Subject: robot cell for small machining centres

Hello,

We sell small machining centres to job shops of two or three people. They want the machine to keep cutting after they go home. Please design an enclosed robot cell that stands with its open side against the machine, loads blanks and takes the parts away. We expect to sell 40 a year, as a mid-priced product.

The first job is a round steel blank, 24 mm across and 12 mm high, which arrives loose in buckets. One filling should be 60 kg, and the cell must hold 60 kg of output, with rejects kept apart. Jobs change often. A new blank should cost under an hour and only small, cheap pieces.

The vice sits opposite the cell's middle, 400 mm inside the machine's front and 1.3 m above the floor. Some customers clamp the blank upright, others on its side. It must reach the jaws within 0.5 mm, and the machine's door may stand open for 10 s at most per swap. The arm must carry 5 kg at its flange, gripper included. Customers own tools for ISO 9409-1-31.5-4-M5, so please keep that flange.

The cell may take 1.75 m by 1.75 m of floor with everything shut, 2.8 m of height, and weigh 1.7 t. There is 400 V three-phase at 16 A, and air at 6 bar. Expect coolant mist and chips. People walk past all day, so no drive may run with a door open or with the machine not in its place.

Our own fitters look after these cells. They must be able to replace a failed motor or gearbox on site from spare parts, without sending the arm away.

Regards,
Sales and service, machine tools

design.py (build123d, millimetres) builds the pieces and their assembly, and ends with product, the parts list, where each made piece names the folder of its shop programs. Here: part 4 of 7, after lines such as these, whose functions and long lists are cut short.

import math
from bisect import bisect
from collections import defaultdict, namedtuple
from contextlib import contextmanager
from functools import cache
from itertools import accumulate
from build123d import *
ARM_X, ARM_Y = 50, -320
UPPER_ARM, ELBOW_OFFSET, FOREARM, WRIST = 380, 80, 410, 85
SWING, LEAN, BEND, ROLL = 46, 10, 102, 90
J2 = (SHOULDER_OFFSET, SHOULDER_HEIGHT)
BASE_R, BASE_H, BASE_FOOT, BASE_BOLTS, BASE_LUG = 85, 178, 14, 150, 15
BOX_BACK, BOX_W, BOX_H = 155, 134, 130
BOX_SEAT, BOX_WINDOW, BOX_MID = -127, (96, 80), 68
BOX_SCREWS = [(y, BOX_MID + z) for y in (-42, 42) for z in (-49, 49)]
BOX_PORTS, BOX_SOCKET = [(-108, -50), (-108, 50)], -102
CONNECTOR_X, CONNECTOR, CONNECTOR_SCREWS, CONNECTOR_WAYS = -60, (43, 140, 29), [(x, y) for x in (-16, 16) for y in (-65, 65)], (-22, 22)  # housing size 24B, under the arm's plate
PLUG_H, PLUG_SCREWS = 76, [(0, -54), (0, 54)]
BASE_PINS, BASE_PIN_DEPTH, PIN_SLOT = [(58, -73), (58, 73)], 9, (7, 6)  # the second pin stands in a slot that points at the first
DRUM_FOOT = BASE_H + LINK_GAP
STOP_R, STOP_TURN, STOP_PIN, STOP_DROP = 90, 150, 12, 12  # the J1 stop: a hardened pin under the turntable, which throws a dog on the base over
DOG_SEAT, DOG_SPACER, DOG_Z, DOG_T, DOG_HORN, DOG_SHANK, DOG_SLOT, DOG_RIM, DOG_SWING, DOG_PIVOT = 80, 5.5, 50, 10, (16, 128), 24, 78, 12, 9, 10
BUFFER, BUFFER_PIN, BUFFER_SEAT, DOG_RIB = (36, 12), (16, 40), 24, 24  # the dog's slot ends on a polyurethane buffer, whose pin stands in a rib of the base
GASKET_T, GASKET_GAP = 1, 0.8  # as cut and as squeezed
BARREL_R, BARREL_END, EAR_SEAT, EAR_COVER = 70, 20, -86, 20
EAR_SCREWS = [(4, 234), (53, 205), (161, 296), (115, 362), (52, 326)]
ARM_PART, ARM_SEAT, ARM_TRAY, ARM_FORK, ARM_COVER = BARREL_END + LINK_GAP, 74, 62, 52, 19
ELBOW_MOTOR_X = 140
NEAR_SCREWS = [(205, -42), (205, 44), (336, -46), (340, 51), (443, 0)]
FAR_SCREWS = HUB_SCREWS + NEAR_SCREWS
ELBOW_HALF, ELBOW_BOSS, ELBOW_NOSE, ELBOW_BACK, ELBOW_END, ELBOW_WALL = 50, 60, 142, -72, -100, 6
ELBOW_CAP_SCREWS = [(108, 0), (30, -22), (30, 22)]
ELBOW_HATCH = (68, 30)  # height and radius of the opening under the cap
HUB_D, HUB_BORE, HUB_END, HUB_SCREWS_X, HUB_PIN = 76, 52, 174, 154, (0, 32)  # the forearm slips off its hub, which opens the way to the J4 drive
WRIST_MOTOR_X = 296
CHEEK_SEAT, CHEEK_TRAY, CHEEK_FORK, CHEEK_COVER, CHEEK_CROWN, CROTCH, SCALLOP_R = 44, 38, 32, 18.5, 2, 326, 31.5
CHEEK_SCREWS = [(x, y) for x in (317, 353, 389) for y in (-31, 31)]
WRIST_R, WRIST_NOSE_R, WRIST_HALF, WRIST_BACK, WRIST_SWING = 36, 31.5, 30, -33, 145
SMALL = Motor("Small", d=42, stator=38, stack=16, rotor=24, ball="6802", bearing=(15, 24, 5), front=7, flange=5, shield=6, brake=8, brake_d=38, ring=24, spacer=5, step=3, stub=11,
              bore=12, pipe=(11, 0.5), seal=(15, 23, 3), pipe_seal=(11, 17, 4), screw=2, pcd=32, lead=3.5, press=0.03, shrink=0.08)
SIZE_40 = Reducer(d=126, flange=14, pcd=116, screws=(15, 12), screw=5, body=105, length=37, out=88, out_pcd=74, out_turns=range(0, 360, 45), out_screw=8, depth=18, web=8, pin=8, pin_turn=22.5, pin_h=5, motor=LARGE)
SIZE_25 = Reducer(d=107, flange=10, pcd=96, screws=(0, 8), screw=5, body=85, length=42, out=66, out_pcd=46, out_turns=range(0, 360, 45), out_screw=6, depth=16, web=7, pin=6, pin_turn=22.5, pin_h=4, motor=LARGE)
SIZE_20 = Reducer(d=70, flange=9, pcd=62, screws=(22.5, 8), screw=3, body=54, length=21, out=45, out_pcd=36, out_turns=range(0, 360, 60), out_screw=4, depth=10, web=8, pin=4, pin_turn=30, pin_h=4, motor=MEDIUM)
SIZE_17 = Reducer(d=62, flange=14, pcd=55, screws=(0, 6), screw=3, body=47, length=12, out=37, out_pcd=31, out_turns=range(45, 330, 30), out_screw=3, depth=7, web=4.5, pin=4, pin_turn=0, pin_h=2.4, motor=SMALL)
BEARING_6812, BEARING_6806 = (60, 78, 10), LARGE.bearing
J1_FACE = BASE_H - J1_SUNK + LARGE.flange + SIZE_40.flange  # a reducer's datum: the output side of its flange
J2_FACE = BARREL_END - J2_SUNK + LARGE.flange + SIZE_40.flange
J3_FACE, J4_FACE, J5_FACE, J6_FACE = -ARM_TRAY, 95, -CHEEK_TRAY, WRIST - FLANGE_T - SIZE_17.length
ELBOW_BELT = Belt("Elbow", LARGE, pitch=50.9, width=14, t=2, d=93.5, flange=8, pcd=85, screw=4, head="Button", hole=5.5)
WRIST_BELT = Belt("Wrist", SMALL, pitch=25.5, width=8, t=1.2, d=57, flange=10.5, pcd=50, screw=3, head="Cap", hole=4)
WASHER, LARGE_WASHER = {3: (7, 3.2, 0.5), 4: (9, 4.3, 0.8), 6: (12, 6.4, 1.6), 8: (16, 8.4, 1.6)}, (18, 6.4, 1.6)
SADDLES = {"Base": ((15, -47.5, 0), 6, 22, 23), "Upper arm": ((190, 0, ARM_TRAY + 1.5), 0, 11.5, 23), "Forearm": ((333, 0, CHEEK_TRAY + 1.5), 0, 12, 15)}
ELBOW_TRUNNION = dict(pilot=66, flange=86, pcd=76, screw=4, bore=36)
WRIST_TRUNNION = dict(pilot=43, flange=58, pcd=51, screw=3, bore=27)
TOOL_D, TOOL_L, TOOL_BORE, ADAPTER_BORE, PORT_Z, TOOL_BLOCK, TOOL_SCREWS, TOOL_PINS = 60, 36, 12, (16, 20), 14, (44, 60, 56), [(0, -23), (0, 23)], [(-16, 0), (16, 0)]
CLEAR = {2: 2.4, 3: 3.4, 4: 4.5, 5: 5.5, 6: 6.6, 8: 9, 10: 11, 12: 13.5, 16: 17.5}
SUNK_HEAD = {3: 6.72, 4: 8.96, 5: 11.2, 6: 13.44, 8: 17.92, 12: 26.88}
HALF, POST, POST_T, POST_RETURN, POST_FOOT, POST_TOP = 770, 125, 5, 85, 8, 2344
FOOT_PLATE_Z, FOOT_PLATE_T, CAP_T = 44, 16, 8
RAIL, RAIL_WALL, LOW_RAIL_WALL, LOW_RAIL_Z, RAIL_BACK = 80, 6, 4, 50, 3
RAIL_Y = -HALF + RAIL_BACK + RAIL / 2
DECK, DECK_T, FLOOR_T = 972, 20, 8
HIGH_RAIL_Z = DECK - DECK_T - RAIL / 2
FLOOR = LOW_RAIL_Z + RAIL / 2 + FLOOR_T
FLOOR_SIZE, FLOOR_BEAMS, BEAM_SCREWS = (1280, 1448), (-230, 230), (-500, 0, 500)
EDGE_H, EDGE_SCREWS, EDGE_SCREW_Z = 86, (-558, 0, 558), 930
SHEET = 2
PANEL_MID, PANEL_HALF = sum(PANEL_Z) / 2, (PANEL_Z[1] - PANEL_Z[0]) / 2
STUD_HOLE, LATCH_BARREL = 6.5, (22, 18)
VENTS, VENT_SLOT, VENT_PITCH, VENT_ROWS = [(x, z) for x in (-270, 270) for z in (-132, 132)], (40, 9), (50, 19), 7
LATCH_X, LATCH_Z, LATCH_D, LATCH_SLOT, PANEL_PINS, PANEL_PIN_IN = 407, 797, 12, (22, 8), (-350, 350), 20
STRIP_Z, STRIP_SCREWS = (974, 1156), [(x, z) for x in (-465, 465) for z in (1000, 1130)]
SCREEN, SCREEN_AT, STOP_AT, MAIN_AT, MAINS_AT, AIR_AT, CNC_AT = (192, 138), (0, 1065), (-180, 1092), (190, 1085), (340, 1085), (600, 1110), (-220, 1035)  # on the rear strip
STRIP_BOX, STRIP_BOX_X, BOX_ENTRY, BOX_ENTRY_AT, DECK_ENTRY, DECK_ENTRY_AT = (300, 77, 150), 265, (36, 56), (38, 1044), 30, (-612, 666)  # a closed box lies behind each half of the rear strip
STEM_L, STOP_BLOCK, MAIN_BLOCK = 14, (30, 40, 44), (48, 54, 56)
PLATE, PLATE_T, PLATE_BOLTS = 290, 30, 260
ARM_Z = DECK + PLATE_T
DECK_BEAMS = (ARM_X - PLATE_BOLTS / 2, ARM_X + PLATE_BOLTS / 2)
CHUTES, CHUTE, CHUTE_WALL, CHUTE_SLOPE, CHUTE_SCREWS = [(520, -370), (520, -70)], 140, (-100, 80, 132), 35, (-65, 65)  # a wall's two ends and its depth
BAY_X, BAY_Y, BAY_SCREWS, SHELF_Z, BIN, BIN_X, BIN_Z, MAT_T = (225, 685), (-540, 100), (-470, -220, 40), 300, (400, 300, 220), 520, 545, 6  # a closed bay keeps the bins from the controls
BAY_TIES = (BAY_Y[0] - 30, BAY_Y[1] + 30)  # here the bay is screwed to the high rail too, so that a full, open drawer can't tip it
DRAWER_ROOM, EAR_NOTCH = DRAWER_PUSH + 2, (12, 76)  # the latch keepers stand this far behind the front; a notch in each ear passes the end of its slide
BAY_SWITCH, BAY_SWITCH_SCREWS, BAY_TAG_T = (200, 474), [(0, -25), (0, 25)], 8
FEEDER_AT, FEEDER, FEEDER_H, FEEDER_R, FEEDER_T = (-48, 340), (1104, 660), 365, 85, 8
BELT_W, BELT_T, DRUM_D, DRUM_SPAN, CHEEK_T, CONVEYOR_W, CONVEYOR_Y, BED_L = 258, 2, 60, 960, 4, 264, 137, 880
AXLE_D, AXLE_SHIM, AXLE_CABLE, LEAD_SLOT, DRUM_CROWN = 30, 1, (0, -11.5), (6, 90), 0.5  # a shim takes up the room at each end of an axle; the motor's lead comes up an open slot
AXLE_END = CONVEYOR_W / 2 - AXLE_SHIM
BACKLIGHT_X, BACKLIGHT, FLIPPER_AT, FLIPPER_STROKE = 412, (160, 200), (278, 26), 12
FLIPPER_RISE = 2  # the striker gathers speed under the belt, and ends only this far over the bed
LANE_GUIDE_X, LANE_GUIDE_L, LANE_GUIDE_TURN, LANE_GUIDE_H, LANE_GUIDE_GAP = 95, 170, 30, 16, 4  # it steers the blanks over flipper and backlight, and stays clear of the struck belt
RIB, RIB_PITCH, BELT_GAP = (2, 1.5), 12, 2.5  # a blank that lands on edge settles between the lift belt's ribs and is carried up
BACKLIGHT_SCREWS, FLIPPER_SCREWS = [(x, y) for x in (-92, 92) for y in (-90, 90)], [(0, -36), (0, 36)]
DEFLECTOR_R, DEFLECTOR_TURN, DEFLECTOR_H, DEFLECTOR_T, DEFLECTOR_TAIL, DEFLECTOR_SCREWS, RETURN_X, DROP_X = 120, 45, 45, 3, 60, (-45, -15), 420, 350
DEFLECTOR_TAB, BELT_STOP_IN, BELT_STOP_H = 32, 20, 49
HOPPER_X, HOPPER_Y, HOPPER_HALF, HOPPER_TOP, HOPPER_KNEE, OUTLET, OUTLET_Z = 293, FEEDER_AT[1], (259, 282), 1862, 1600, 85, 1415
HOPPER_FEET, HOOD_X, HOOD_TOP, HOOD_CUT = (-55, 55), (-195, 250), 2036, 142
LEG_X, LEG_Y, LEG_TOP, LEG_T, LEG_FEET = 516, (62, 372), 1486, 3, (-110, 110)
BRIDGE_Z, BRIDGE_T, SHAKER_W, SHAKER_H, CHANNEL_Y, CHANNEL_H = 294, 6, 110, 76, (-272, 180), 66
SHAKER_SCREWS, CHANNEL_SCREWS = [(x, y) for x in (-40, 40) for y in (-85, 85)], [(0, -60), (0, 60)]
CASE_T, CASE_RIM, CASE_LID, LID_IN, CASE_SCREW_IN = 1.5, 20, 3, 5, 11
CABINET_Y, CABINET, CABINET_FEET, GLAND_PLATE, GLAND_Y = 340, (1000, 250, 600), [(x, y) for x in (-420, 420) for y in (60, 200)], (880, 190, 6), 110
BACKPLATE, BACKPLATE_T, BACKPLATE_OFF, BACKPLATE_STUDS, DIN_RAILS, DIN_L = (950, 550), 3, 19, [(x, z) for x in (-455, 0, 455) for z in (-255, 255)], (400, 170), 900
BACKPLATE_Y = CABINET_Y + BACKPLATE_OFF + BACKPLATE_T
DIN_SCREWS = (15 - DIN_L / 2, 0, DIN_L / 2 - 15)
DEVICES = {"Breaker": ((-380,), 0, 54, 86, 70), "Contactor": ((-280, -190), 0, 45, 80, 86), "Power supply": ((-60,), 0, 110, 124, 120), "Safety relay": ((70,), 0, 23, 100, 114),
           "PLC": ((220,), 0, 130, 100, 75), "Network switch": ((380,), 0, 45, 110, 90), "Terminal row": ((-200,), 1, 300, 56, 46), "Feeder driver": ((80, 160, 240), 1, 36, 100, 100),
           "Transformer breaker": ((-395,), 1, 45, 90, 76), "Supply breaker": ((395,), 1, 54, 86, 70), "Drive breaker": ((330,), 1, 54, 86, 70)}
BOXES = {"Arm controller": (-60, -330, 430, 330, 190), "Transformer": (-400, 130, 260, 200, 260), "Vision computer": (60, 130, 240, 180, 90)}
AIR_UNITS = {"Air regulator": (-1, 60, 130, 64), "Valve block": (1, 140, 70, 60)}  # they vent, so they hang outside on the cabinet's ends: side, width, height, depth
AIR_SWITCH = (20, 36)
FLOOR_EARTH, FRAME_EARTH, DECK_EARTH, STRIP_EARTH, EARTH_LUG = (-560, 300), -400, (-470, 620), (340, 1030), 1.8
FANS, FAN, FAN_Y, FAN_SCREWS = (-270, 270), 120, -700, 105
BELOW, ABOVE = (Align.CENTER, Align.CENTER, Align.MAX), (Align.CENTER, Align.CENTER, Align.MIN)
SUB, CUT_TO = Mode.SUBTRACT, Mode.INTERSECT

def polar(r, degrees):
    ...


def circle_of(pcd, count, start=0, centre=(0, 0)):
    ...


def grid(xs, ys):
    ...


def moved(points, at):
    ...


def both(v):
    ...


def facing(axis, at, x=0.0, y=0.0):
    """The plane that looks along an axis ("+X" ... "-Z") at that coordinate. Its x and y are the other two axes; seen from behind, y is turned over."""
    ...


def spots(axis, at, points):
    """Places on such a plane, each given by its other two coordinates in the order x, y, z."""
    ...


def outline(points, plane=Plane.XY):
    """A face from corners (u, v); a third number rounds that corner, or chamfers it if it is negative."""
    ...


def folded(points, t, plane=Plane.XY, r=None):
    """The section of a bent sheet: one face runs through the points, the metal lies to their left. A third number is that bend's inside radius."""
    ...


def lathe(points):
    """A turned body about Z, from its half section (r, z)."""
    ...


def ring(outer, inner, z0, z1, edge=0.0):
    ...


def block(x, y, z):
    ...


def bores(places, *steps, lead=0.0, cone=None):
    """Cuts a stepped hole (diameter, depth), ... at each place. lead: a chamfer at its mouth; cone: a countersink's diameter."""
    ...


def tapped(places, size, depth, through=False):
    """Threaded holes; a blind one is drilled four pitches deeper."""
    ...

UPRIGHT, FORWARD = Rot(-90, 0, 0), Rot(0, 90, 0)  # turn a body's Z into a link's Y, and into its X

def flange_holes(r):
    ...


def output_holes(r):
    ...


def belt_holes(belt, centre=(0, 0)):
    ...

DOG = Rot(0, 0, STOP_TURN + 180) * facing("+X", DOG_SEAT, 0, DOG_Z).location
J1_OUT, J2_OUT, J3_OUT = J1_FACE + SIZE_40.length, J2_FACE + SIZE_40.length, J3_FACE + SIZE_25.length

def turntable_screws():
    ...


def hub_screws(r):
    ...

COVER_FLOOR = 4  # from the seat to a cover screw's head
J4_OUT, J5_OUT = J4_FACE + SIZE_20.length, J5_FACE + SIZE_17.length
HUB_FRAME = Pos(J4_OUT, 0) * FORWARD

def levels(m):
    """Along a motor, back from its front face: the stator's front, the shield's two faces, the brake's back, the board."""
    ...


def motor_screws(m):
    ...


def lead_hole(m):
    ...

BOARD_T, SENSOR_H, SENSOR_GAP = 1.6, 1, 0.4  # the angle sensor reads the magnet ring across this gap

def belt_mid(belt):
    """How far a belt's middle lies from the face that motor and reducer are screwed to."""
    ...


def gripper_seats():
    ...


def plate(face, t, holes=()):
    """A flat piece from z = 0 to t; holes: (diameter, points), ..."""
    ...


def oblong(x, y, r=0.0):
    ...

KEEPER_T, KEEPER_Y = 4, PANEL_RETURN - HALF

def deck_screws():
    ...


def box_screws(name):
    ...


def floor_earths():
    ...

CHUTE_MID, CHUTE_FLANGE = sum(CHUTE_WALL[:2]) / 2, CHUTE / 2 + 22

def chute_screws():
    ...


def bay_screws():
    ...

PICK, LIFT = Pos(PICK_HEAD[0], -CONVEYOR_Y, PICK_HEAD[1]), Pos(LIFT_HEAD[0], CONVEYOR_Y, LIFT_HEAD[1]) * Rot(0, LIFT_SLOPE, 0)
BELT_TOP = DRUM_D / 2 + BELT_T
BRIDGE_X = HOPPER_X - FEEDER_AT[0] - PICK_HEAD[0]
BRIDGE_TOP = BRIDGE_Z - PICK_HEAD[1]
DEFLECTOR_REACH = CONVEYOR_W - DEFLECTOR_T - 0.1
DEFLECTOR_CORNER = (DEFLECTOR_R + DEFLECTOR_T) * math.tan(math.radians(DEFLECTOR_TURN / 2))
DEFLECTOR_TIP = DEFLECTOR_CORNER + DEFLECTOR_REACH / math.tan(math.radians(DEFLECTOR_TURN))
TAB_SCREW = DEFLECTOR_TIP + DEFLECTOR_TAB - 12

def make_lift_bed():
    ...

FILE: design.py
def make_pick_bed():
    with BuildPart() as part:
        add(make_lift_bed())
        extrude(Pos(BACKLIGHT_X, 0) * oblong(both(BACKLIGHT[0] / 2), both(BACKLIGHT[1] / 2), 4), CHEEK_T, mode=SUB)
        bores([Pos(*FLIPPER_AT, CHEEK_T)], (44, CHEEK_T))
        bores(spots("+Z", CHEEK_T, moved(BACKLIGHT_SCREWS, (BACKLIGHT_X, 0)) + moved(FLIPPER_SCREWS, FLIPPER_AT)), (CLEAR[4], CHEEK_T), cone=SUNK_HEAD[4])
    return part.part


def make_backlight_pane():
    with BuildPart() as part:
        add(plate(oblong(both(BACKLIGHT[0] / 2 - 0.4), both(BACKLIGHT[1] / 2 - 0.4), 4), CHEEK_T))
    return part.part


def make_backlight():
    with BuildPart() as part:
        Box(BACKLIGHT[0] + 44, BACKLIGHT[1] + 20, 22, align=BELOW)
        tapped(spots("+Z", 0, BACKLIGHT_SCREWS), 4, 10)
    return part.part


STRIKER_TOP, STRIKER_HEAD, STRIKER_GUIDE, STRIKER_FOOT = CHEEK_T + FLIPPER_RISE - FLIPPER_STROKE, 4.5, -18, -44  # from the bed's underside


def make_flipper():
    with BuildPart() as part:
        Box(60, 88, 48, align=BELOW)
        bores([Pos()], (42, STRIKER_HEAD + 0.5 - STRIKER_TOP), (10.06, -STRIKER_GUIDE))
        add(ring(24.06, 0, STRIKER_FOOT, STRIKER_GUIDE), mode=SUB)
        tapped(spots("+Z", 0, FLIPPER_SCREWS), 4, 10)
    return part.part


def make_striker():
    armature, neck = STRIKER_GUIDE - FLIPPER_STROKE, STRIKER_TOP - STRIKER_HEAD
    return lathe([(0, STRIKER_FOOT), (12, STRIKER_FOOT), (12, armature), (5, armature), (5, neck), (20, neck), (20, STRIKER_TOP, 3), (0, STRIKER_TOP)])


def make_drum_axle():
    half, r = AXLE_END, AXLE_D / 2
    with BuildPart() as part:
        add(lathe([(0, -half), (r, -half), (r, 11 - half), (24, 11 - half), (24, half - 11), (r, half - 11), (r, half), (0, half)]))
        tapped(spots("+Z", half, [(0, 0)]) + spots("-Z", -half, [(0, 0)]), 8, 16)
    return part.part


def make_drum_shell():
    half, r, bore = AXLE_END - 1, DRUM_D / 2, AXLE_D / 2 + 0.03
    return lathe([(bore, -half), (r - DRUM_CROWN, -half, -1), (r, -half / 2), (r, half / 2), (r - DRUM_CROWN, half, -1), (bore, half), (bore, half - 9.95), (r - 3, half - 9.95), (r - 3, 9.95 - half), (bore, 9.95 - half)])


def make_deflector():
    """Its tail lies on a cheek at y = 0; it sweeps across the belt toward +X and +Y, and its tab lies on the other cheek."""
    section = [(-DEFLECTOR_TAIL, 0), (DEFLECTOR_CORNER, 0, DEFLECTOR_R), (DEFLECTOR_TIP, DEFLECTOR_REACH), (DEFLECTOR_TIP + DEFLECTOR_TAB, DEFLECTOR_REACH)]
    with BuildPart() as part:
        extrude(folded(section, DEFLECTOR_T), DEFLECTOR_H / 2, both=True)
        bores(spots("-Y", 0, grid(DEFLECTOR_SCREWS, [0])) + spots("-Y", DEFLECTOR_REACH, [(TAB_SCREW, 0)]), (CLEAR[5], DEFLECTOR_T))
    return part.part


def make_lane_guide():
    """. Its tail lies on the rear cheek at y = 0, behind the place where blanks drop on the pick belt."""
    with BuildPart() as part:
        extrude(folded([polar(LANE_GUIDE_L, -LANE_GUIDE_TURN), (0, 0), (-LANE_GUIDE_X + BELT_STOP_IN + 10, 0)], DEFLECTOR_T), LANE_GUIDE_H)
        fillet(part.edges().filter_by(Plane.XY).sort_by(Axis.X)[-2:], 5)
    return part.part


def make_lift_belt():
    """The conveyor belt with cross ribs."""
    path = SlotCenterToCenter(DRUM_SPAN, DRUM_D + 2 * BELT_T).wire().moved(Pos(DRUM_SPAN / 2, 0))
    count = round(path.length / RIB_PITCH)
    ribs = [Plane(path @ (k / count), x_dir=path % (k / count), z_dir=(0, 0, 1)).location for k in range(count)]
    with BuildPart() as part:
        with BuildSketch():
            with Locations((DRUM_SPAN / 2, 0)):
                SlotCenterToCenter(DRUM_SPAN, DRUM_D + 2 * BELT_T)
                SlotCenterToCenter(DRUM_SPAN, DRUM_D, mode=SUB)
            with Locations(ribs):
                Rectangle(RIB[0], 2 * RIB[1])
        extrude(amount=BELT_W / 2, both=True)
    return part.part


def make_belt_stop():
    """It keeps blanks from rolling or bouncing off the end where a belt comes up"""
    with BuildPart() as part:
        add(plate(oblong(both(CONVEYOR_W / 2), (BELT_TOP + BELT_GAP, BELT_TOP + 1 + BELT_STOP_H), 2), CHEEK_T))
    return part.part


def make_bridge():
    with BuildPart() as part:
        add(plate(oblong(both(SHAKER_W / 2), both(CONVEYOR_W / 2 + CHEEK_T / 2), 2), BRIDGE_T))
        tapped(spots("+Z", BRIDGE_T, SHAKER_SCREWS), 6, BRIDGE_T, through=True)
    return part.part


def make_shaker():
    """Magnet and counterweight of the vibratory drive, with the pocket that its springs work in."""
    with BuildPart() as part:
        Box(SHAKER_W, 196, 8, align=ABOVE)
        Box(SHAKER_W, 150, SHAKER_H - 16, align=ABOVE)
        add([block(both(25.03), both(50.5), (19.97, 40.03)), block(both(15.03), both(40.5), (40, SHAKER_H))], mode=SUB)
        bores(spots("+Z", 8, SHAKER_SCREWS), (CLEAR[6], 8))
    return part.part


def make_shaker_table():
    with BuildPart() as part:
        add([block(both(25), both(50), (20, 40)), block(both(15), both(40), (40, SHAKER_H)), block(both(30), both(110), (SHAKER_H - 12, SHAKER_H))])
        tapped(spots("+Z", SHAKER_H, CHANNEL_SCREWS), 5, 10)
    return part.part


def make_channel():
    """. It reaches more than twice as far past the baffle as the gap under it is high, so that the heap stands while it is still."""
    half = OUTLET + 8
    with BuildPart() as part:
        extrude(folded([(-half, CHANNEL_H), (-half, 0), (half, 0), (half, CHANNEL_H)], SHEET, Plane.XZ.offset(-CHANNEL_Y[0])), CHANNEL_Y[0] - CHANNEL_Y[1])
        bores(spots("+Z", SHEET, moved(CHANNEL_SCREWS, (0, -CONVEYOR_Y))), (CLEAR[5], SHEET))
    return part.part


def make_channel_end():
    with BuildPart() as part:
        add(plate(oblong(both(OUTLET + 8), (0, CHANNEL_H), 3), SHEET))
    return part.part

# ---------------------------------------------------------------- the hopper: x and y from its middle
RIM_Z = DECK + FEEDER_H


def make_hopper_end():
    """Front and rear, each with a foot on the feeder's rim."""
    half, deep = HOPPER_HALF
    side = [(OUTLET, RIM_Z - 1), (OUTLET, OUTLET_Z), (half, HOPPER_KNEE), (half, HOPPER_TOP)]
    with BuildPart() as part:
        extrude(folded([(-deep - 36, RIM_Z), (-deep, RIM_Z), (-deep, HOPPER_TOP)], SHEET, Plane.YZ), half, both=True)
        extrude(outline(side + [(-x, z) for x, z in side[::-1]], Plane.XZ), deep + 40, both=True, mode=CUT_TO)
        bores(spots("-Z", RIM_Z, grid(HOPPER_FEET, [-deep - 20])), (CLEAR[6], SHEET))
    return part.part


def make_hopper_side():
    half, deep = HOPPER_HALF
    with BuildPart() as part:
        extrude(folded([(OUTLET, OUTLET_Z), (half, HOPPER_KNEE), (half, HOPPER_TOP)], SHEET, Plane.XZ), deep, both=True)
    return part.part


HOPPER_SLOPE = (HOPPER_HALF[0] - OUTLET) / (HOPPER_KNEE - OUTLET_Z)
THROAT, BAFFLE_TOE, BAFFLE_TILT = (-150, -30), OUTLET_Z + 8, 35  # two baffles carry the hopper's load, and leave only this throat over the shaker


def baffle(reach):
    """x across, y up its slope; reach: from its toe to the hopper's end."""
    run, rise = polar(1, BAFFLE_TILT)
    length, knee = reach / run, (HOPPER_KNEE - BAFFLE_TOE) / rise
    half = lambda s: OUTLET + HOPPER_SLOPE * (BAFFLE_TOE + s * rise - OUTLET_Z) - SHEET * math.hypot(1, HOPPER_SLOPE)
    edge = [(half(s), s) for s in (0, min(length, knee))] + [(half(knee), length)] * (length > knee)
    return plate(outline(edge + [(-x, s) for x, s in edge[::-1]]), SHEET)


def make_baffle():
    with BuildPart() as part:
        add(baffle(HOPPER_HALF[1] - THROAT[1]))
    return part.part


def make_relief_baffle():
    with BuildPart() as part:
        add(baffle(HOPPER_HALF[1] + THROAT[0]))
    return part.part


def make_hood():
    deep, (x0, x1) = HOPPER_HALF[1], HOOD_X
    side = [(x0 - 1, HOPPER_TOP - 30), (x1, HOPPER_TOP - 30), (x1, HOOD_TOP - HOOD_CUT), (x1 - HOOD_CUT, HOOD_TOP), (x0 - 1, HOOD_TOP)]
    with BuildPart() as part:
        extrude(folded([(x1, deep), (x0, deep), (x0, -deep), (x1, -deep)], SHEET, Plane.XY.offset(HOPPER_TOP - 30)), HOOD_TOP - HOPPER_TOP + 30)
        extrude(outline(side, Plane.XZ), deep, both=True, mode=CUT_TO)
    return part.part


def make_hopper_leg():
    half, touch = (LEG_Y[1] - LEG_Y[0]) / 2, HOPPER_X + OUTLET + HOPPER_SLOPE * (LEG_TOP - OUTLET_Z) - LEG_X
    with BuildPart() as part:
        extrude(folded([(45, DECK + LEG_T), (0, DECK + LEG_T), (0, LEG_TOP), (touch, LEG_TOP)], LEG_T, Plane.XZ), half, both=True)
        extrude(outline([(-105, 1090, 30), (105, 1090, 30), (105, 1355, 6), (-105, 1355, 6)], Plane.YZ), 10, both=True, mode=SUB)
        bores(spots("-Z", DECK, grid([25], LEG_FEET)), (CLEAR[8], LEG_T))
    return part.part


# ---------------------------------------------------------------- the controls, all
def case_screws(size):
    w, _, h = size
    return grid((CASE_SCREW_IN - w / 2, *[0] * (w > 500), w / 2 - CASE_SCREW_IN), both(h / 2 - CASE_SCREW_IN))


def case(size):
    """Its back is y = 0. The rim round its opening bears the lid's gasket, and nuts for the lid's screws."""
    w, d, h = size
    with BuildPart() as part:
        add(block(both(w / 2), (0, d), both(h / 2)))
        add([block(both(w / 2 - CASE_T), (CASE_T, d - CASE_T), both(h / 2 - CASE_T)), block(both(w / 2 - CASE_RIM), (CASE_T, d), both(h / 2 - CASE_RIM))], mode=SUB)
        add([p * ring(10, 0, -10, 0) for p in spots("+Y", d, case_screws(size))])
        tapped(spots("+Y", d, case_screws(size)), 4, 9, through=True)
    return part.part


def make_case_lid(size):
    """Lid and foamed-in gasket are drawn as one"""
    w, d, h = size
    with BuildPart() as part:
        extrude(Plane.XZ.offset(-d) * oblong(both(w / 2 - LID_IN), both(h / 2 - LID_IN), 4), -CASE_LID)
        bores(spots("+Y", d + CASE_LID, case_screws(size)), (CLEAR[4], CASE_LID))
    return part.part


def air_seat(name):
    side = AIR_UNITS[name][0]
    return facing("+X" if side > 0 else "-X", side * CABINET[0] / 2, CABINET[1] / 2, 100).location


def air_screws(name):
    return grid(both(AIR_UNITS[name][1] / 2 + 8), [0])


def gland_screws():
    return grid(range(-420, 421, 280), both(GLAND_PLATE[1] / 2 - 8))


def make_cabinet():
    """Six studs carry the backplate."""
    w, _, h = CABINET
    with BuildPart() as part:
        add(case(CABINET))
        add([p * lathe([(0, CASE_T), (7, CASE_T), (7, BACKPLATE_OFF), (3, BACKPLATE_OFF), (3, BACKPLATE_OFF + 14, -0.5), (0, BACKPLATE_OFF + 14)]) for p in spots("+Y", 0, BACKPLATE_STUDS)])
        bores(spots("-Z", -h / 2, CABINET_FEET), (CLEAR[6], CASE_T))
        bores([air_seat(name) * Pos(*p) for name in AIR_UNITS for p in air_screws(name)] + spots("+Z", h / 2, moved(gland_screws(), (0, GLAND_Y))), (CLEAR[4], CASE_T))
        extrude(Pos(0, GLAND_Y, h / 2) * oblong(*(both(side / 2 - 16) for side in GLAND_PLATE[:2]), 5), -CASE_T, mode=SUB)
    return part.part


def entry(place, face, t):
    """A membrane, pierced for each cable that crosses it; each hole grips its cable all round."""
    ways, box = [], face.bounding_box()
    for d, corners, _ in cell_runs():
        points = [(place.inverse() * Pos(p)).position for _, p in corners]
        ways += [(d, [(a.X, a.Y)]) for a, b in zip(points, points[1:]) if a.Z * b.Z < 0 and abs(a.X) < box.max.X and abs(a.Y) < box.max.Y]
    return plate(face, t, ways)


def make_gland_plate():
    w, d, t = GLAND_PLATE
    with BuildPart() as part:
        add(entry(GLAND, oblong(both(w / 2), both(d / 2), 8), t))
        bores(spots("+Z", t, gland_screws()), (CLEAR[4], t))
    return part.part


def make_box_entry(side):
    return entry(box_entry(side), oblong(*(both(half / 2 + 0.3) for half in BOX_ENTRY), 8.3), 8)


def make_deck_entry():
    return entry(Pos(*DECK_ENTRY_AT, DECK - DECK_T), Circle(DECK_ENTRY / 2 + 0.4).face(), DECK_T)


def make_strip_box(side, units):
    """The ring nuts of its units hold it to the strip. Its cables leave by the end toward the post."""
    x, z = side * STRIP_BOX_X, sum(STRIP_Z) / 2
    holes = [(at, d + 0.5) for *_, at, d in units] + [(STRIP_EARTH, STUD_HOLE)] * (side > 0)
    with BuildPart() as part:
        add(case(STRIP_BOX))
        for at, d in holes:
            bores(spots("-Y", 0, moved([at], (-x, -z))), (d, CASE_T))
        extrude(facing("+X", side * STRIP_BOX[0] / 2, BOX_ENTRY_AT[0] - SHEET, BOX_ENTRY_AT[1] - z) * oblong(*(both(half / 2) for half in BOX_ENTRY), 8), CASE_T, both=True, mode=SUB)
    return part.part


def make_backplate():
    """Its devices face +Y; z = 0 is the cabinet's floor."""
    (w, h), middle = BACKPLATE, CABINET[2] / 2
    with BuildPart() as part:
        extrude(Plane.XZ * oblong(both(w / 2), (middle - h / 2, middle + h / 2), 5), BACKPLATE_T)
        bores(spots("+Y", 0, moved(BACKPLATE_STUDS, (0, middle))), (8, BACKPLATE_T))
        bores(spots("+Y", 0, grid(DIN_SCREWS, DIN_RAILS)), (CLEAR[4], BACKPLATE_T))
    return part.part


def make_din_rail():
    """IEC 60715 top hat, 35 x 7.5."""
    half = [(12.5, 1), (12.5, 7.5), (17.5, 7.5), (17.5, 6.5), (13.5, 6.5), (13.5, 0)]
    with BuildPart() as part:
        extrude(outline(half + [(-y, z) for y, z in half[::-1]], Plane.YZ), DIN_L / 2, both=True)
        bores(spots("+Z", 1, grid(DIN_SCREWS, [0])), (CLEAR[4], 1))
    return part.part


def make_device(name):
    """A device whose claws snap behind the rail's edges."""
    *_, w, h, d = DEVICES[name]
    side = [(h / 2, 3), (h / 2, d * 0.6), (h * 0.28, d * 0.6), (h * 0.28, d)]
    claw = [(17.5, 7.5), (17.5, 6.5), (17, 6.5), (17.8, 3)]
    with BuildPart() as part:
        extrude(outline(claw + side + [(-y, z) for y, z in (claw + side)[::-1]], Plane.YZ), w / 2, both=True)
    return part.part


def make_box(name):
    x, y, w, d, h = BOXES[name]
    with BuildPart() as part:
        Box(w, d, h, align=ABOVE)
        Box(w + 40, d, 4, align=ABOVE)
        bores(spots("+Z", 4, box_screws(name)), (CLEAR[6], 4))
    return part.part


def make_air_unit(name):
    _, w, h, d = AIR_UNITS[name]
    with BuildPart() as part:
        Box(w, h, d, align=ABOVE)
        Box(w + 32, 24, 4, align=ABOVE)
        bores(spots("+Z", 4, air_screws(name)), (CLEAR[4], 4))
        tapped([Pos(0, 0, d)], 10, 10)
    return part.part


def make_air_switch():
    d, length = AIR_SWITCH
    return lathe([(1.5, -8), (5, -8, -0.6), (5, 0), (d / 2, 0), (d / 2, length, -1), (0, length), (0, 4), (1.5, 4)])


FAN_Z = PANEL_MID + VENTS[0][1] - FLOOR


def make_fan_plate():
    with BuildPart() as part:
        extrude(folded([(0, FAN_Z + 75), (0, 0), (45, 0)], SHEET, Plane.YZ), 75, both=True)
        bores(spots("-Y", 0, [(0, FAN_Z)]), (FAN - 6, SHEET))
        bores(spots("-Y", 0, grid(both(FAN_SCREWS / 2), (FAN_Z - FAN_SCREWS / 2, FAN_Z + FAN_SCREWS / 2))), (CLEAR[4], SHEET))
        bores(spots("-Z", 0, grid(both(50), [25])), (CLEAR[6], SHEET))
    return part.part


def make_fan():
    with BuildPart() as part:
        add(plate(oblong(both(FAN / 2), both(FAN / 2), 6), 38, [(FAN - 6, [(0, 0)])]))
        Cylinder(22, 34, align=ABOVE)
        with PolarLocations(38, 7):
            Box(40, 18, 3, align=ABOVE)
        tapped(spots("-Z", 0, grid(both(FAN_SCREWS / 2), both(FAN_SCREWS / 2))), 4, 10)
    return part.part


def make_touch_screen():
    w, h = SCREEN
    with BuildPart() as part:
        add(plate(oblong(both(w / 2 + 6), both(h / 2 + 6), 4), 6))
        Box(w - 1, h - 1, 32, align=BELOW)
        add([block((x - 1, x + 1), both(20), (-SHEET - 4, -SHEET)) for x in both(w / 2 - 0.5)])  # its spring clips
    return part.part


def make_panel_unit(thread, head, height):
    """A button, switch, socket or gland whose threaded stem passes the control strip."""
    r = thread / 2
    return lathe([(0, -STEM_L), (r, -STEM_L, -0.8), (r, 0), (r + 4, 0), (r + 4, height / 3), (head / 2, height / 3 + 1), (head / 2, height, 3), (0, height)])


def make_contact_block(sizes):
    """The ring nut of a 22 mm button or switch and the contacts that clip to it, drawn as one"""
    with BuildPart() as part:
        Box(*sizes, align=ABOVE)
        bores(spots("-Z", 0, [(0, 0)]), (22, STEM_L + 2))
    return part.part

# ---------------------------------------------------------------- where each copy stands, and the order of assembly
PLACES, BODIES, JOINS, SCREWS, STEPS = defaultdict(list), defaultdict(list, frame=[]), [], {}, [[]]
UP, DOWN = Vector(0, 0, 1), Vector(0, 0, -1)


def way(place, local=(0, 0, 1)):
    return (place * Pos(*local)).position - place.position


def xyz(v):
    return [round(c, 5) for c in v]


def copy(piece, place, body="frame"):
    PLACES[piece].append(place)
    BODIES[body].append(name := f"{piece}-{len(PLACES[piece])}")
    return name


def step(names, side, travel, **how):
    STEPS[-1].append({"put": names, **({"from": xyz(side), "travel": travel} if STEPS[-1] and side else {}), **how})
    return names


def way_in(*moves):
    """The last step takes these moves, from its place outward."""
    STEPS[-1][-1] = {"put": STEPS[-1][-1]["put"], "path": [xyz(move) for move in moves]}


def fit(piece, place, side=None, travel=120, body="frame", **joins):
    """One copy in a step of its own, from its own +Z unless a side is given; joins: press="Copy-1", weld=[...], ..."""
    return fit_all(piece, [place], side, travel, body, **joins)[0]


def fit_all(piece, places, side=None, travel=120, body="frame", **joins):
    names, by_side = [copy(piece, place, body) for place in places], defaultdict(list)
    for name, place in zip(names, places):
        by_side[tuple(xyz(side or way(place)))].append(name)
        JOINS.extend([name, other, kind] for kind, others in joins.items() for other in ([others] if isinstance(others, str) else others))
    for side, batch in by_side.items():
        step(batch, side, travel)
    return names


def screws(kind, size, length, frame, places, body="frame", travel=None):
    """On the arm, the tool and the feeder, screws without a lock nut go in with threadlocker."""
    SCREWS[piece := f"{kind} screw M{size}x{length}"] = kind, size, length
    return fit_all(piece, [frame * place for place in places], travel=travel or length + 15, body=body)


@contextmanager
def group(name, side=None, travel=200, **how):
    """What is fitted inside is built aside first."""
    STEPS.append([])
    yield
    steps = STEPS.pop()
    STEPS[-1].append({"group": name, "steps": steps})
    step(["@" + name], side, travel, **how)


def bearing(name, place, side, outer_body, inner_body, seat):
    outer, inner = step([copy(f"{name} outer ring", place, outer_body), copy(f"{name} inner ring", place, inner_body)], side, 90)
    JOINS.append([outer, seat, "press"])
    return inner


def fit_motor(axis, m, housing, place, body):
    """Builds one motor as far as its brake, and gives its housing and shaft. The shaft's tail is still bare, to bear what is pressed on in front."""
    z, rotor, back = levels(m), f"{axis} rotor", -way(place)
    case = fit(housing, place, body=body)
    front = bearing(m.ball, place * Pos(0, 0, -m.front), back, body, rotor, case)
    stator = fit(f"{m.name} stator", place, back, body=body, glue=case)
    with group(f"{axis} shaft", back):
        shaft = fit(f"{m.name} motor shaft", place, body=rotor, press=front)
        MOTORS[axis] = [stator, fit(f"{m.name} rotor", place, back, body=rotor, glue=shaft)]
    with group(f"{axis} shield", back):
        shield = fit(f"{m.name} end shield", place, body=body, press=case)
        fit(f"{m.name} lead sleeve", place * Pos(*lead_hole(m)[0], z.back), body=body, press=shield)
        JOINS.append([bearing(m.ball, place * Pos(0, 0, z.end - m.bearing[2]), -back, body, rotor, shield), shaft, "press"])
    JOINS.append([step([copy(f"{m.name} brake", place, body), copy(f"{m.name} brake disc", place, rotor)], back, 60)[1], shaft, "press"])
    MOTOR_PLACES[axis] = m, place, body
    return case, shaft


def fit_encoder(axis, shaft):
    m, place, body = MOTOR_PLACES[axis]
    z, back = levels(m), -way(place)
    fit(f"{m.name} encoder ring", place, back, 40, f"{axis} rotor", glue=shaft)
    fit_all(f"{m.name} spacer", [place * Pos(*p, z.board) for p in motor_screws(m)], back, 30, body)
    fit(f"{m.name} encoder board", place * Pos(0, 0, z.board) * Rot(180, 0, 0), body=body, travel=30)
    screws("Cap", m.screw, 20 if m is SMALL else 25, place, spots("-Z", z.board - BOARD_T, motor_screws(m)), body)


def fit_reducer(name, place, turned, body, moves, rotor, side, travel, *seal):
    REDUCERS[rotor] = step([copy(f"{name} ring", place, body), copy(f"{name} output", turned, moves), copy(f"{name} wave generator", place, rotor), *seal], side, travel)[:3]
    return REDUCERS[rotor][2]


def fit_drive(axis, r, name, place, turned, body, moves):
    """Motor and reducer on one axis, lowered into their link as one. A seal on the shaft and one on the centre pipe keep the grease in the reducer."""
    m, motor, rotor = r.motor, place * Pos(0, 0, -r.flange), f"{axis} rotor"
    with group(f"{axis} drive", way(place), 160):
        case, shaft = fit_motor(axis, m, f"{m.name} motor housing", motor, body)
        fit(f"{m.name} shaft seal", motor * Pos(0, 0, m.step - 0.5 - m.seal[2]), travel=40, body=body, press=case)
        seal = copy(f"{name} pipe seal", motor * Pos(0, 0, m.stub + 0.5), rotor)
        JOINS.append([fit_reducer(name, place, turned, body, moves, rotor, way(place), 50, seal), shaft, "press"])
        fit_encoder(axis, shaft)
        fit(f"{m.name} centre pipe", turned, body=moves, travel=150, glue=REDUCERS[rotor][1])  # a shim centres it in the shaft while it cures


def fit_belt(axis, belt, link, x, face, span, wave, body):
    m, mid = belt.motor, link * Pos(x, 0, face - belt_mid(belt))
    motor = link * Pos(x, 0, face - belt.flange) * Rot(180, 0, 0)
    with group(f"{axis} motor", way(motor), 130):
        _, shaft = fit_motor(axis, m, f"{belt.name} motor housing", motor, body)
        small = fit(f"{belt.name} motor pulley", motor * Pos(0, 0, m.step), body=f"{axis} rotor", press=shaft)
        fit_encoder(axis, shaft)
    washed_screws(belt.screw, 16, motor, 0, belt_holes(belt), body, kind=belt.head)
    large = fit(f"{belt.name} gear pulley", mid * Pos(span, 0), way(motor), 50, f"{axis} input", press=wave)
    BELTS[axis] = small, large, *step([copy(f"{belt.name} belt", mid, body)], None, 0, in_place="wound")  # endless: hooked round the motor's pulley and slid over the plain one


def washed_screws(size, length, frame, z, points, body, travel=None, kind="Cap"):
    fit_all(f"Washer M{size}", [frame * p for p in spots("+Z", z, points)], travel=travel or 20, body=body)
    screws(kind, size, length, frame, spots("+Z", z + WASHER[size][2], points), body, travel)


def fit_gasket(piece, link, seat, body):
    """On a link's side, at z = seat."""
    fit(piece, link * Pos(0, 0, min(seat, seat + math.copysign(GASKET_T, seat))), way(link, (0, 0, math.copysign(1, seat))), body=body)


def fit_saddle(link, place, body, host):
    at, turn, *_ = SADDLES[link]
    fit(f"{link} saddle", place * Pos(*at) * Rot(0, 0, turn), travel=40, body=body, glue=host)


MOTORS, MOTOR_PLACES, REDUCERS, BELTS, STAYS = {}, {}, {}, {}, {}
SIDES = [Rot(0, 0, turn) for turn in range(0, 360, 90)]
CORNERS = [side * Pos(HALF, -HALF) for side in SIDES]
GUARDED = {"right": SIDES[1], "rear": SIDES[2], "left": SIDES[3]}
HUNG = [SIDES[0], *SIDES[2:]]  # the sides whose base panel lifts off
BASE = Pos(ARM_X, ARM_Y, ARM_Z) * Rot(0, 0, 180)
TURNTABLE = BASE * Rot(0, 0, SWING)
SHOULDER = TURNTABLE * Rot(90, 0, 0)
UPPER = SHOULDER * Pos(*J2) * Rot(0, 0, 90 + LEAN)
ELBOW = UPPER * Pos(UPPER_ARM, 0) * Rot(0, 0, -BEND)
FORE = ELBOW * Pos(0, ELBOW_OFFSET) * Rot(ROLL, 0, 0)
HAND = FORE * Pos(FOREARM, 0)
TOOL = HAND * Pos(WRIST, 0) * FORWARD
JAWS = {f"{which} jaw {k + 1}": TOOL * Pos(0, 0, TOOL_L) * seat * Rot(0, 0, 180 * k) for which, seat in zip(("blank", "part"), gripper_seats()) for k in range(2)}
FEED, HOPPER, BACK = Pos(*FEEDER_AT, DECK), Pos(HOPPER_X, HOPPER_Y), Pos(0, BACKPLATE_Y, FLOOR)
SHAKER = FEED * PICK * Pos(BRIDGE_X, 0, BRIDGE_TOP + BRIDGE_T)
CASE = Pos(0, CABINET_Y, FLOOR + CABINET[2] / 2)
GLAND = CASE * Pos(0, GLAND_Y, CABINET[2] / 2)
FRAME_STUD, DECK_SCREW = facing("-Y", -RAIL_Y - RAIL / 2, FRAME_EARTH, HIGH_RAIL_Z).location, facing("-Z", DECK - DECK_T, *DECK_EARTH).location


def wall(y):
    """For a flat piece of the front side: its +Z looks outward."""
    return Pos(0, y, 0) * Rot(90, 0, 0)


def box_entry(side):
    return SIDES[2] * facing("+X" if side > 0 else "-X", side * (STRIP_BOX_X + STRIP_BOX[0] / 2 - 4), BOX_ENTRY_AT[0] - HALF, BOX_ENTRY_AT[1]).location


def outward(side):
    return way(side, (0, -1, 0))


LATCHES = {f"drawer latch {k}": SIDES[1] * wall(-HALF) * Pos(x, LATCH_Z) for k, x in enumerate(both(LATCH_X), 1)}


def build_frame():
    posts = fit_all("Post", CORNERS)
    for corner, upright in zip(CORNERS, posts):
        fit("Foot plate", corner * Pos(0, 0, FOOT_PLATE_Z), DOWN, weld=upright)
        fit("Post cap", corner * Pos(0, 0, POST_TOP - CAP_T), weld=upright)
    rails = {piece: [fit("Bay rail" if piece == "High rail" and k == 1 else piece, side * Pos(0, RAIL_Y, z), outward(side), 200, weld=[posts[k], posts[k - 1]]) for k, side in enumerate(SIDES)] for piece, z in (("Low rail", LOW_RAIL_Z), ("High rail", HIGH_RAIL_Z))}
    for piece, xs, z in (("Low rail", FLOOR_BEAMS, LOW_RAIL_Z), ("High rail", DECK_BEAMS, HIGH_RAIL_Z)):
        fit_all("Cross beam", [Pos(x, 0, z) * Rot(0, 0, 90) for x in xs], UP, 2400, weld=rails[piece][::2])
    for side, high in zip(SIDES, rails["High rail"]):
        fit_all("Latch keeper", [side * wall(KEEPER_Y + KEEPER_T + DRAWER_ROOM * (side is SIDES[1])) * Pos(x, LATCH_Z) for x in both(LATCH_X)], weld=high)
        if side in HUNG:
            fit_all("Panel hook", [side * Plane.YZ.location * Pos(-HALF, 0, x - KEEPER_T / 2) for x in PANEL_PINS], DOWN, weld=high)
    fit("Weld stud", FRAME_STUD, travel=30, weld=rails["High rail"][2])
    fit_earth(FRAME_STUD)
    fit_all("Levelling foot", [corner * Pos(-POST / 2, POST / 2) for corner in CORNERS], DOWN)
    fit_all("Nut M16", [corner * Pos(-POST / 2, POST / 2, FOOT_PLATE_Z + FOOT_PLATE_T) for corner in CORNERS], travel=50)


def fit_lid(piece, place, size):
    fit(piece, place, way(place, (0, 1, 0)))
    screws("Button", 4, 10, place, spots("+Y", size[1] + CASE_LID, case_screws(size)))


def fit_earth(stud, over=0):
    """The paint is masked round an earth stud."""
    fit("Toothed washer M5", stud * Pos(0, 0, over), travel=20)
    fit("Nut M5", stud * Pos(0, 0, over + EARTH_LUG), travel=20)


def build_controls():
    fit("Floor", Pos(0, 0, FLOOR - FLOOR_T), outward(SIDES[0]), 1600)
    screws("Countersunk", 6, 16, Pos(), spots("+Z", FLOOR, grid(FLOOR_BEAMS, BEAM_SCREWS)))
    for name, (x, y, *_) in BOXES.items():
        fit(name, Pos(x, y, FLOOR), Vector(0, math.copysign(1, y), 0), 900)
        screws("Cap", 6, 10, Pos(x, y, FLOOR), spots("+Z", 4, box_screws(name)))
    with group("cabinet", outward(SIDES[2]), 500):
        fit("Cabinet", CASE)
        fit("Gland plate", GLAND)
        screws("Button", 4, 16, GLAND, spots("+Z", GLAND_PLATE[2], gland_screws()))
        nuts = [GLAND * p for p in spots("-Z", -CASE_T, gland_screws())]
        for name, switch in (("Air regulator", "Pressure switch"), ("Valve block", "Vacuum switch")):
            fit(name, seat := CASE * air_seat(name))
            screws("Cap", 4, 14, seat, spots("+Z", 4, air_screws(name)))
            fit(switch, seat * Pos(0, 0, AIR_UNITS[name][3]), travel=30)
            nuts += [seat * p for p in spots("-Z", -CASE_T, air_screws(name))]
        fit_all("Lock nut M4", nuts, travel=20)
    screws("Button", 6, 8, CASE, spots("+Z", CASE_T - CABINET[2] / 2, CABINET_FEET))
    with group("backplate", outward(SIDES[2]), 500):
        fit("Backplate", BACK)
        rails = fit_all("Mounting rail", [BACK * p for p in spots("+Y", 0, grid([0], DIN_RAILS))])
        screws("Button", 4, 10, BACK, spots("+Y", 1, grid(DIN_SCREWS, DIN_RAILS)))
        for name, (xs, rail, *_) in DEVICES.items():
            fit_all(name, [BACK * p for p in spots("+Y", 0, grid(xs, [DIN_RAILS[rail]]))], travel=30, snap=rails[rail])
        fit_all("Lock nut M4", [BACK * p for p in spots("-Y", -BACKPLATE_T, grid(DIN_SCREWS, DIN_RAILS))], travel=20)
    fit_all("Lock nut M6", [CASE * p for p in spots("+Y", BACKPLATE_OFF + BACKPLATE_T, BACKPLATE_STUDS)], travel=30)
    fit_lid("Cabinet lid", CASE, CABINET)
    for x in FANS:
        seat = Pos(x, FAN_Y, FLOOR)
        fit("Fan plate", seat, outward(SIDES[0]), 200)
        screws("Button", 6, 8, seat, spots("+Z", SHEET, grid(both(50), [25])))
        way_in(UP * 25, (20, 40, 0), UP * 1000)
        fit("Fan", seat * facing("+Y", SHEET, 0, FAN_Z).location, UP, 200)
        screws("Button", 4, 10, seat, spots("-Y", 0, [(s * FAN_SCREWS / 2, FAN_Z + s * FAN_SCREWS / 2) for s in (-1, 1)]))
    fit_all("Toothed washer M5", spots("+Z", FLOOR, floor_earths()), travel=20)
    screws("Button", 5, 8, Pos(), spots("+Z", FLOOR + EARTH_LUG, floor_earths()))


def build_bay():
    foot, right = Pos(0, 0, FLOOR), outward(SIDES[1])
    with group("bay", UP, 2400):
        walls = [fit("Bay back", foot)]
        walls += [fit(f"Bay {which} side", foot, Vector(0, side, 0), weld=walls[0]) for which, side in (("front", -1), ("rear", 1))]
        fit("Bay shelf", Pos(0, 0, SHELF_Z), right, 500, weld=walls)
    screws("Button", 6, 8, foot, spots("+Z", SHEET, bay_screws()))
    ties = grid(BAY_TIES, [HIGH_RAIL_Z])
    fit_all("Bay shim", spots("+X", BAY_X[1], ties), UP)
    screws("Button", 6, 12, Pos(), spots("-X", BAY_X[1] - SHEET, ties))  # the rail is drilled and tapped through the bay's holes
    fit("Bay switch", switch := facing("+X", BAY_X[1], *BAY_SWITCH).location)
    screws("Button", 4, 10, switch, spots("-Z", -SHEET, BAY_SWITCH_SCREWS))


def build_deck():
    with group("deck", UP, 2000):
        fit("Deck entry", Pos(*DECK_ENTRY_AT, DECK - DECK_T), press=fit("Deck", Pos(0, 0, DECK - DECK_T)))
        fit("Toothed washer M5", DECK_SCREW, travel=20)
        screws("Button", 5, 8, DECK_SCREW, [Pos(0, 0, EARTH_LUG)])
        for k, at in enumerate(CHUTES):
            mouth = Pos(*at, DECK - DECK_T)
            with group(f"chute {k + 1}", DOWN):
                halves = fit_all("Chute half", [mouth * Pos(CHUTE_MID, 0) * side for side in SIDES[::2]])
                fit("Chute slide", mouth * Pos(CHUTE_WALL[1] - 4, 0, -6) * Rot(0, -CHUTE_SLOPE, 0), DOWN, 200, weld=halves)
            screws("Cap", 5, 10, mouth, spots("-Z", -SHEET, chute_screws()))
    screws("Countersunk", 6, 30, Pos(), spots("+Z", DECK, deck_screws()))  # the rails are drilled and tapped through the deck's holes, as the beams are through the floor's
    for side in SIDES:
        fit("Edge strip", side * wall(RAIL_BACK - HALF))
        fit_all("Large washer M6", [side * wall(-HALF) * Pos(x, EDGE_SCREW_Z) for x in EDGE_SCREWS], travel=20)
        screws("Button", 6, 12, side * wall(-HALF), spots("+Z", LARGE_WASHER[2], grid(EDGE_SCREWS, [EDGE_SCREW_Z])))


def build_base():
    socket = BASE * Pos(CONNECTOR_X, 0, -PLATE_T) * Rot(180, 0, 0)
    with group("arm plate", UP, 1500):
        plate = fit("Arm plate", BASE)
        fit_all("Pin 6x18", [BASE * Pos(*p, -10) for p in BASE_PINS], travel=30, press=plate)
        fit_saddle("Base", BASE, "frame", plate)
        fit("Base connector", socket)
        screws("Cap", 4, 12, socket, spots("+Z", 4, CONNECTOR_SCREWS))
    screws("Countersunk", 12, 45, BASE, spots("+Z", 0, grid(both(PLATE_BOLTS / 2), both(PLATE_BOLTS / 2))))
    fit("Trunk plug", socket * Pos(0, 0, CONNECTOR[2]), travel=160)
    screws("Cap", 5, 20, socket, spots("+Z", CONNECTOR[2] + 10, PLUG_SCREWS), travel=160)
    casting = fit("Arm base", BASE)
    screws("Cap", 8, 30, BASE, spots("+Z", BASE_FOOT - 1, grid(both(BASE_BOLTS / 2), both(BASE_BOLTS / 2))))
    fit_all("Air port", [BASE * Pos(*p, BOX_H) for p in BOX_PORTS], travel=30)
    fit("Signal sockets", BASE * Pos(BOX_SOCKET, 0, BOX_H))
    screws("Cap", 4, 16, BASE, spots("+Z", BOX_H + 8, grid([BOX_SOCKET], both(26))))
    fit("Base gasket", BASE * facing("-X", BOX_SEAT, 0, BOX_MID).location)
    rear = BASE * facing("-X", BOX_SEAT - GASKET_GAP, 0, BOX_MID).location
    with group("base cover", way(rear)):
        fit("Encoder battery", rear * Rot(180, 0, 0), glue=fit("Base cover", rear))  # on a hook-and-loop pad, so that it can be changed
    screws("Button", 4, 10, BASE, spots("-X", BOX_SEAT - GASKET_GAP - 3, BOX_SCREWS))
    drive = BASE * Pos(0, 0, J1_FACE)
    fit_drive("J1", SIZE_40, "Size 40", drive, TURNTABLE * Pos(0, 0, J1_FACE), "frame", "shoulder")
    screws("Cap", 5, 35, drive, spots("+Z", 0, flange_holes(SIZE_40)))
    return casting


def build_shoulder(base):
    with group("turntable", UP):
        table = fit("Turntable", TURNTABLE, body="shoulder")
        fit("Large seal", TURNTABLE * Pos(0, 0, DRUM_FOOT), DOWN, body="shoulder", press=table)
        fit("Stop pin", TURNTABLE * Pos(*polar(STOP_R, STOP_TURN), DRUM_FOOT - STOP_DROP), body="shoulder", press=table)  # its upper end clocks the shoulder
    washed_screws(8, 25, TURNTABLE, J1_OUT + SIZE_40.web, output_holes(SIZE_40), "shoulder", 45)
    fit("Shoulder", SHOULDER, UP, body="shoulder")
    for place in spots("-Z", DRUM_FOOT, turntable_screws()):
        screws("Countersunk", 8, 20, TURNTABLE, [place], "shoulder")
        way_in(DOWN * 25, way(TURNTABLE, (place.position.X, place.position.Y, 0)), UP * 60)
    pin = fit("Buffer pin", BASE * DOG * Pos(0, DOG_SLOT, -BUFFER_SEAT), travel=70, press=base)
    fit("Stop buffer", BASE * DOG * Pos(0, DOG_SLOT, BUFFER_PIN[1] - BUFFER_SEAT - BUFFER[1]), travel=70, press=pin)
    fit("Dog spacer", BASE * DOG, travel=70)
    fit("Stop dog", BASE * DOG * Pos(0, 0, DOG_SPACER + 0.2) * Rot(0, 0, DOG_SWING), travel=70, body="stop dog")
    fit("Shoulder screw", BASE * DOG, travel=70)
    drive = SHOULDER * Pos(*J2, J2_FACE)
    fit_drive("J2", SIZE_40, "Slow size 40", drive, UPPER * Pos(0, 0, J2_FACE), "shoulder", "upper arm")
    screws("Cap", 5, 35, drive, spots("+Z", 0, flange_holes(SIZE_40)), "shoulder", 160)
    fit_gasket("Shoulder gasket", SHOULDER, EAR_SEAT, "shoulder")
    fit("Shoulder cover", SHOULDER, -way(SHOULDER), body="shoulder")
    screws("Cap", 4, 12, SHOULDER, spots("-Z", EAR_SEAT - COVER_FLOOR, EAR_SCREWS), "shoulder")

def build_upper_arm():
    far = way(UPPER)
    with group("upper arm", far):
        casting = fit("Upper arm", UPPER, body="upper arm")
        fit("Large seal", UPPER * Pos(0, 0, ARM_PART), -far, body="upper arm", press=casting)
    washed_screws(8, 25, UPPER, J2_OUT + SIZE_40.web, output_holes(SIZE_40), "upper arm", 60)
    with group("elbow", way(UPPER, (1, 0, 0))):
        elbow = fit("Elbow", ELBOW, body="elbow")
        fit("Elbow seal", ELBOW * Pos(0, 0, -ELBOW_HALF), -far, body="elbow", press=elbow)
        inner = bearing("6812", ELBOW * Pos(0, 0, ELBOW_HALF - BEARING_6812[2]), far, "elbow", "upper arm", elbow)
    gear, t = UPPER * Pos(UPPER_ARM, 0, J3_FACE), ELBOW_TRUNNION
    wave = fit_reducer("Size 25", gear, ELBOW * Pos(0, 0, J3_FACE), "upper arm", "elbow", "J3 input", -far, 80)
    screws("Cap", 5, 20, gear, spots("-Z", -SIZE_25.flange, flange_holes(SIZE_25)), "upper arm")
    washed_screws(6, 20, ELBOW, J3_OUT + SIZE_25.web, output_holes(SIZE_25), "elbow", 140)
    fit("Elbow trunnion", UPPER * Pos(UPPER_ARM, 0), body="upper arm", press=inner)
    screws("Button", 4, 12, UPPER * Pos(UPPER_ARM, 0), spots("+Z", ARM_TRAY + t["screw"], circle_of(t["pcd"], 4, 45)), "upper arm")
    fit_belt("J3", ELBOW_BELT, UPPER, ELBOW_MOTOR_X, J3_FACE, UPPER_ARM - ELBOW_MOTOR_X, wave, "upper arm")
    fit_gasket("Belt gasket", UPPER, -ARM_SEAT, "upper arm")
    fit("Belt cover", UPPER, -far, body="upper arm")
    fit_saddle("Upper arm", UPPER, "upper arm", casting)
    fit_gasket("Harness gasket", UPPER, ARM_SEAT, "upper arm")
    with group("far cover", far):
        fit("Harness cover", UPPER, body="upper arm", glue=fit("Hub cover", UPPER, body="upper arm"))
    screws("Cap", 4, 12, UPPER, spots("-Z", -ARM_SEAT - COVER_FLOOR, NEAR_SCREWS) + spots("+Z", ARM_SEAT + COVER_FLOOR, FAR_SCREWS), "upper arm")
    return elbow


def build_forearm(elbow):
    drive, ahead, far = ELBOW * Pos(J4_FACE, ELBOW_OFFSET) * FORWARD, way(FORE, (1, 0, 0)), way(FORE)
    fit_drive("J4", SIZE_20, "Size 20", drive, FORE * Pos(J4_FACE, 0) * FORWARD, "elbow", "forearm")
    screws("Cap", 3, 25, drive, spots("+Z", 0, flange_holes(SIZE_20)), "elbow", 80)
    fit("Hatch gasket", ELBOW * facing("-X", ELBOW_BACK, ELBOW_HATCH[0]).location, body="elbow", glue=elbow)
    fit("Elbow cap", ELBOW, -ahead, body="elbow")
    screws("Cap", 4, 12, ELBOW, spots("-X", ELBOW_BACK - COVER_FLOOR, ELBOW_CAP_SCREWS), "elbow")
    inner = bearing("6812", FORE * Pos(ELBOW_NOSE - 2 - BEARING_6812[2], 0) * FORWARD, ahead, "elbow", "forearm", elbow)
    with group("forearm hub", ahead):
        hub = fit("Forearm hub", FORE * HUB_FRAME, body="forearm", press=inner)
        fit("Pin 5x10", FORE * facing("+X", HUB_END - 5.5, *HUB_PIN).location, travel=30, body="forearm", press=hub)
    screws("Cap", 4, 16, FORE * HUB_FRAME, spots("+Z", SIZE_20.web, output_holes(SIZE_20)), "forearm", 80)
    casting = fit("Forearm", FORE, ahead, body="forearm")
    screws("Button", 5, 16, FORE, hub_screws(44.5), "forearm")
    wrist, gear, t = fit("Wrist", HAND, ahead, body="wrist"), HAND * Pos(0, 0, J5_FACE), WRIST_TRUNNION
    wave = fit_reducer("Belted size 17", gear, gear, "forearm", "wrist", "J5 input", -far, 40)
    screws("Button", 3, 20, gear, spots("-Z", -SIZE_17.flange, flange_holes(SIZE_17)), "forearm")
    screws("Countersunk", 3, 10, HAND, spots("+Z", J5_OUT + SIZE_17.web, output_holes(SIZE_17)), "wrist", 100)
    fit("Wrist liner", HAND, body="wrist", glue=wrist)  # on two dabs of silicone, so that it can be drawn out again
    inner = bearing("6806", HAND * Pos(0, 0, WRIST_HALF - BEARING_6806[2]), far, "wrist", "forearm", wrist)
    fit("Wrist trunnion", HAND, body="forearm", press=inner)
    screws("Button", 3, 8, HAND, spots("+Z", CHEEK_TRAY + t["screw"], circle_of(t["pcd"], 4, 45)), "forearm")
    fit_belt("J5", WRIST_BELT, FORE, WRIST_MOTOR_X, J5_FACE, FOREARM - WRIST_MOTOR_X, wave, "forearm")
    fit_saddle("Forearm", FORE, "forearm", casting)
    for cover in (FORE, FORE * Rot(180, 0, 0)):
        fit_gasket("Cheek gasket", cover, CHEEK_SEAT, "forearm")
        fit("Cheek cover", cover, body="forearm")
        screws("Cap", 3, 10, cover, spots("+Z", CHEEK_SEAT + COVER_FLOOR, CHEEK_SCREWS), "forearm")
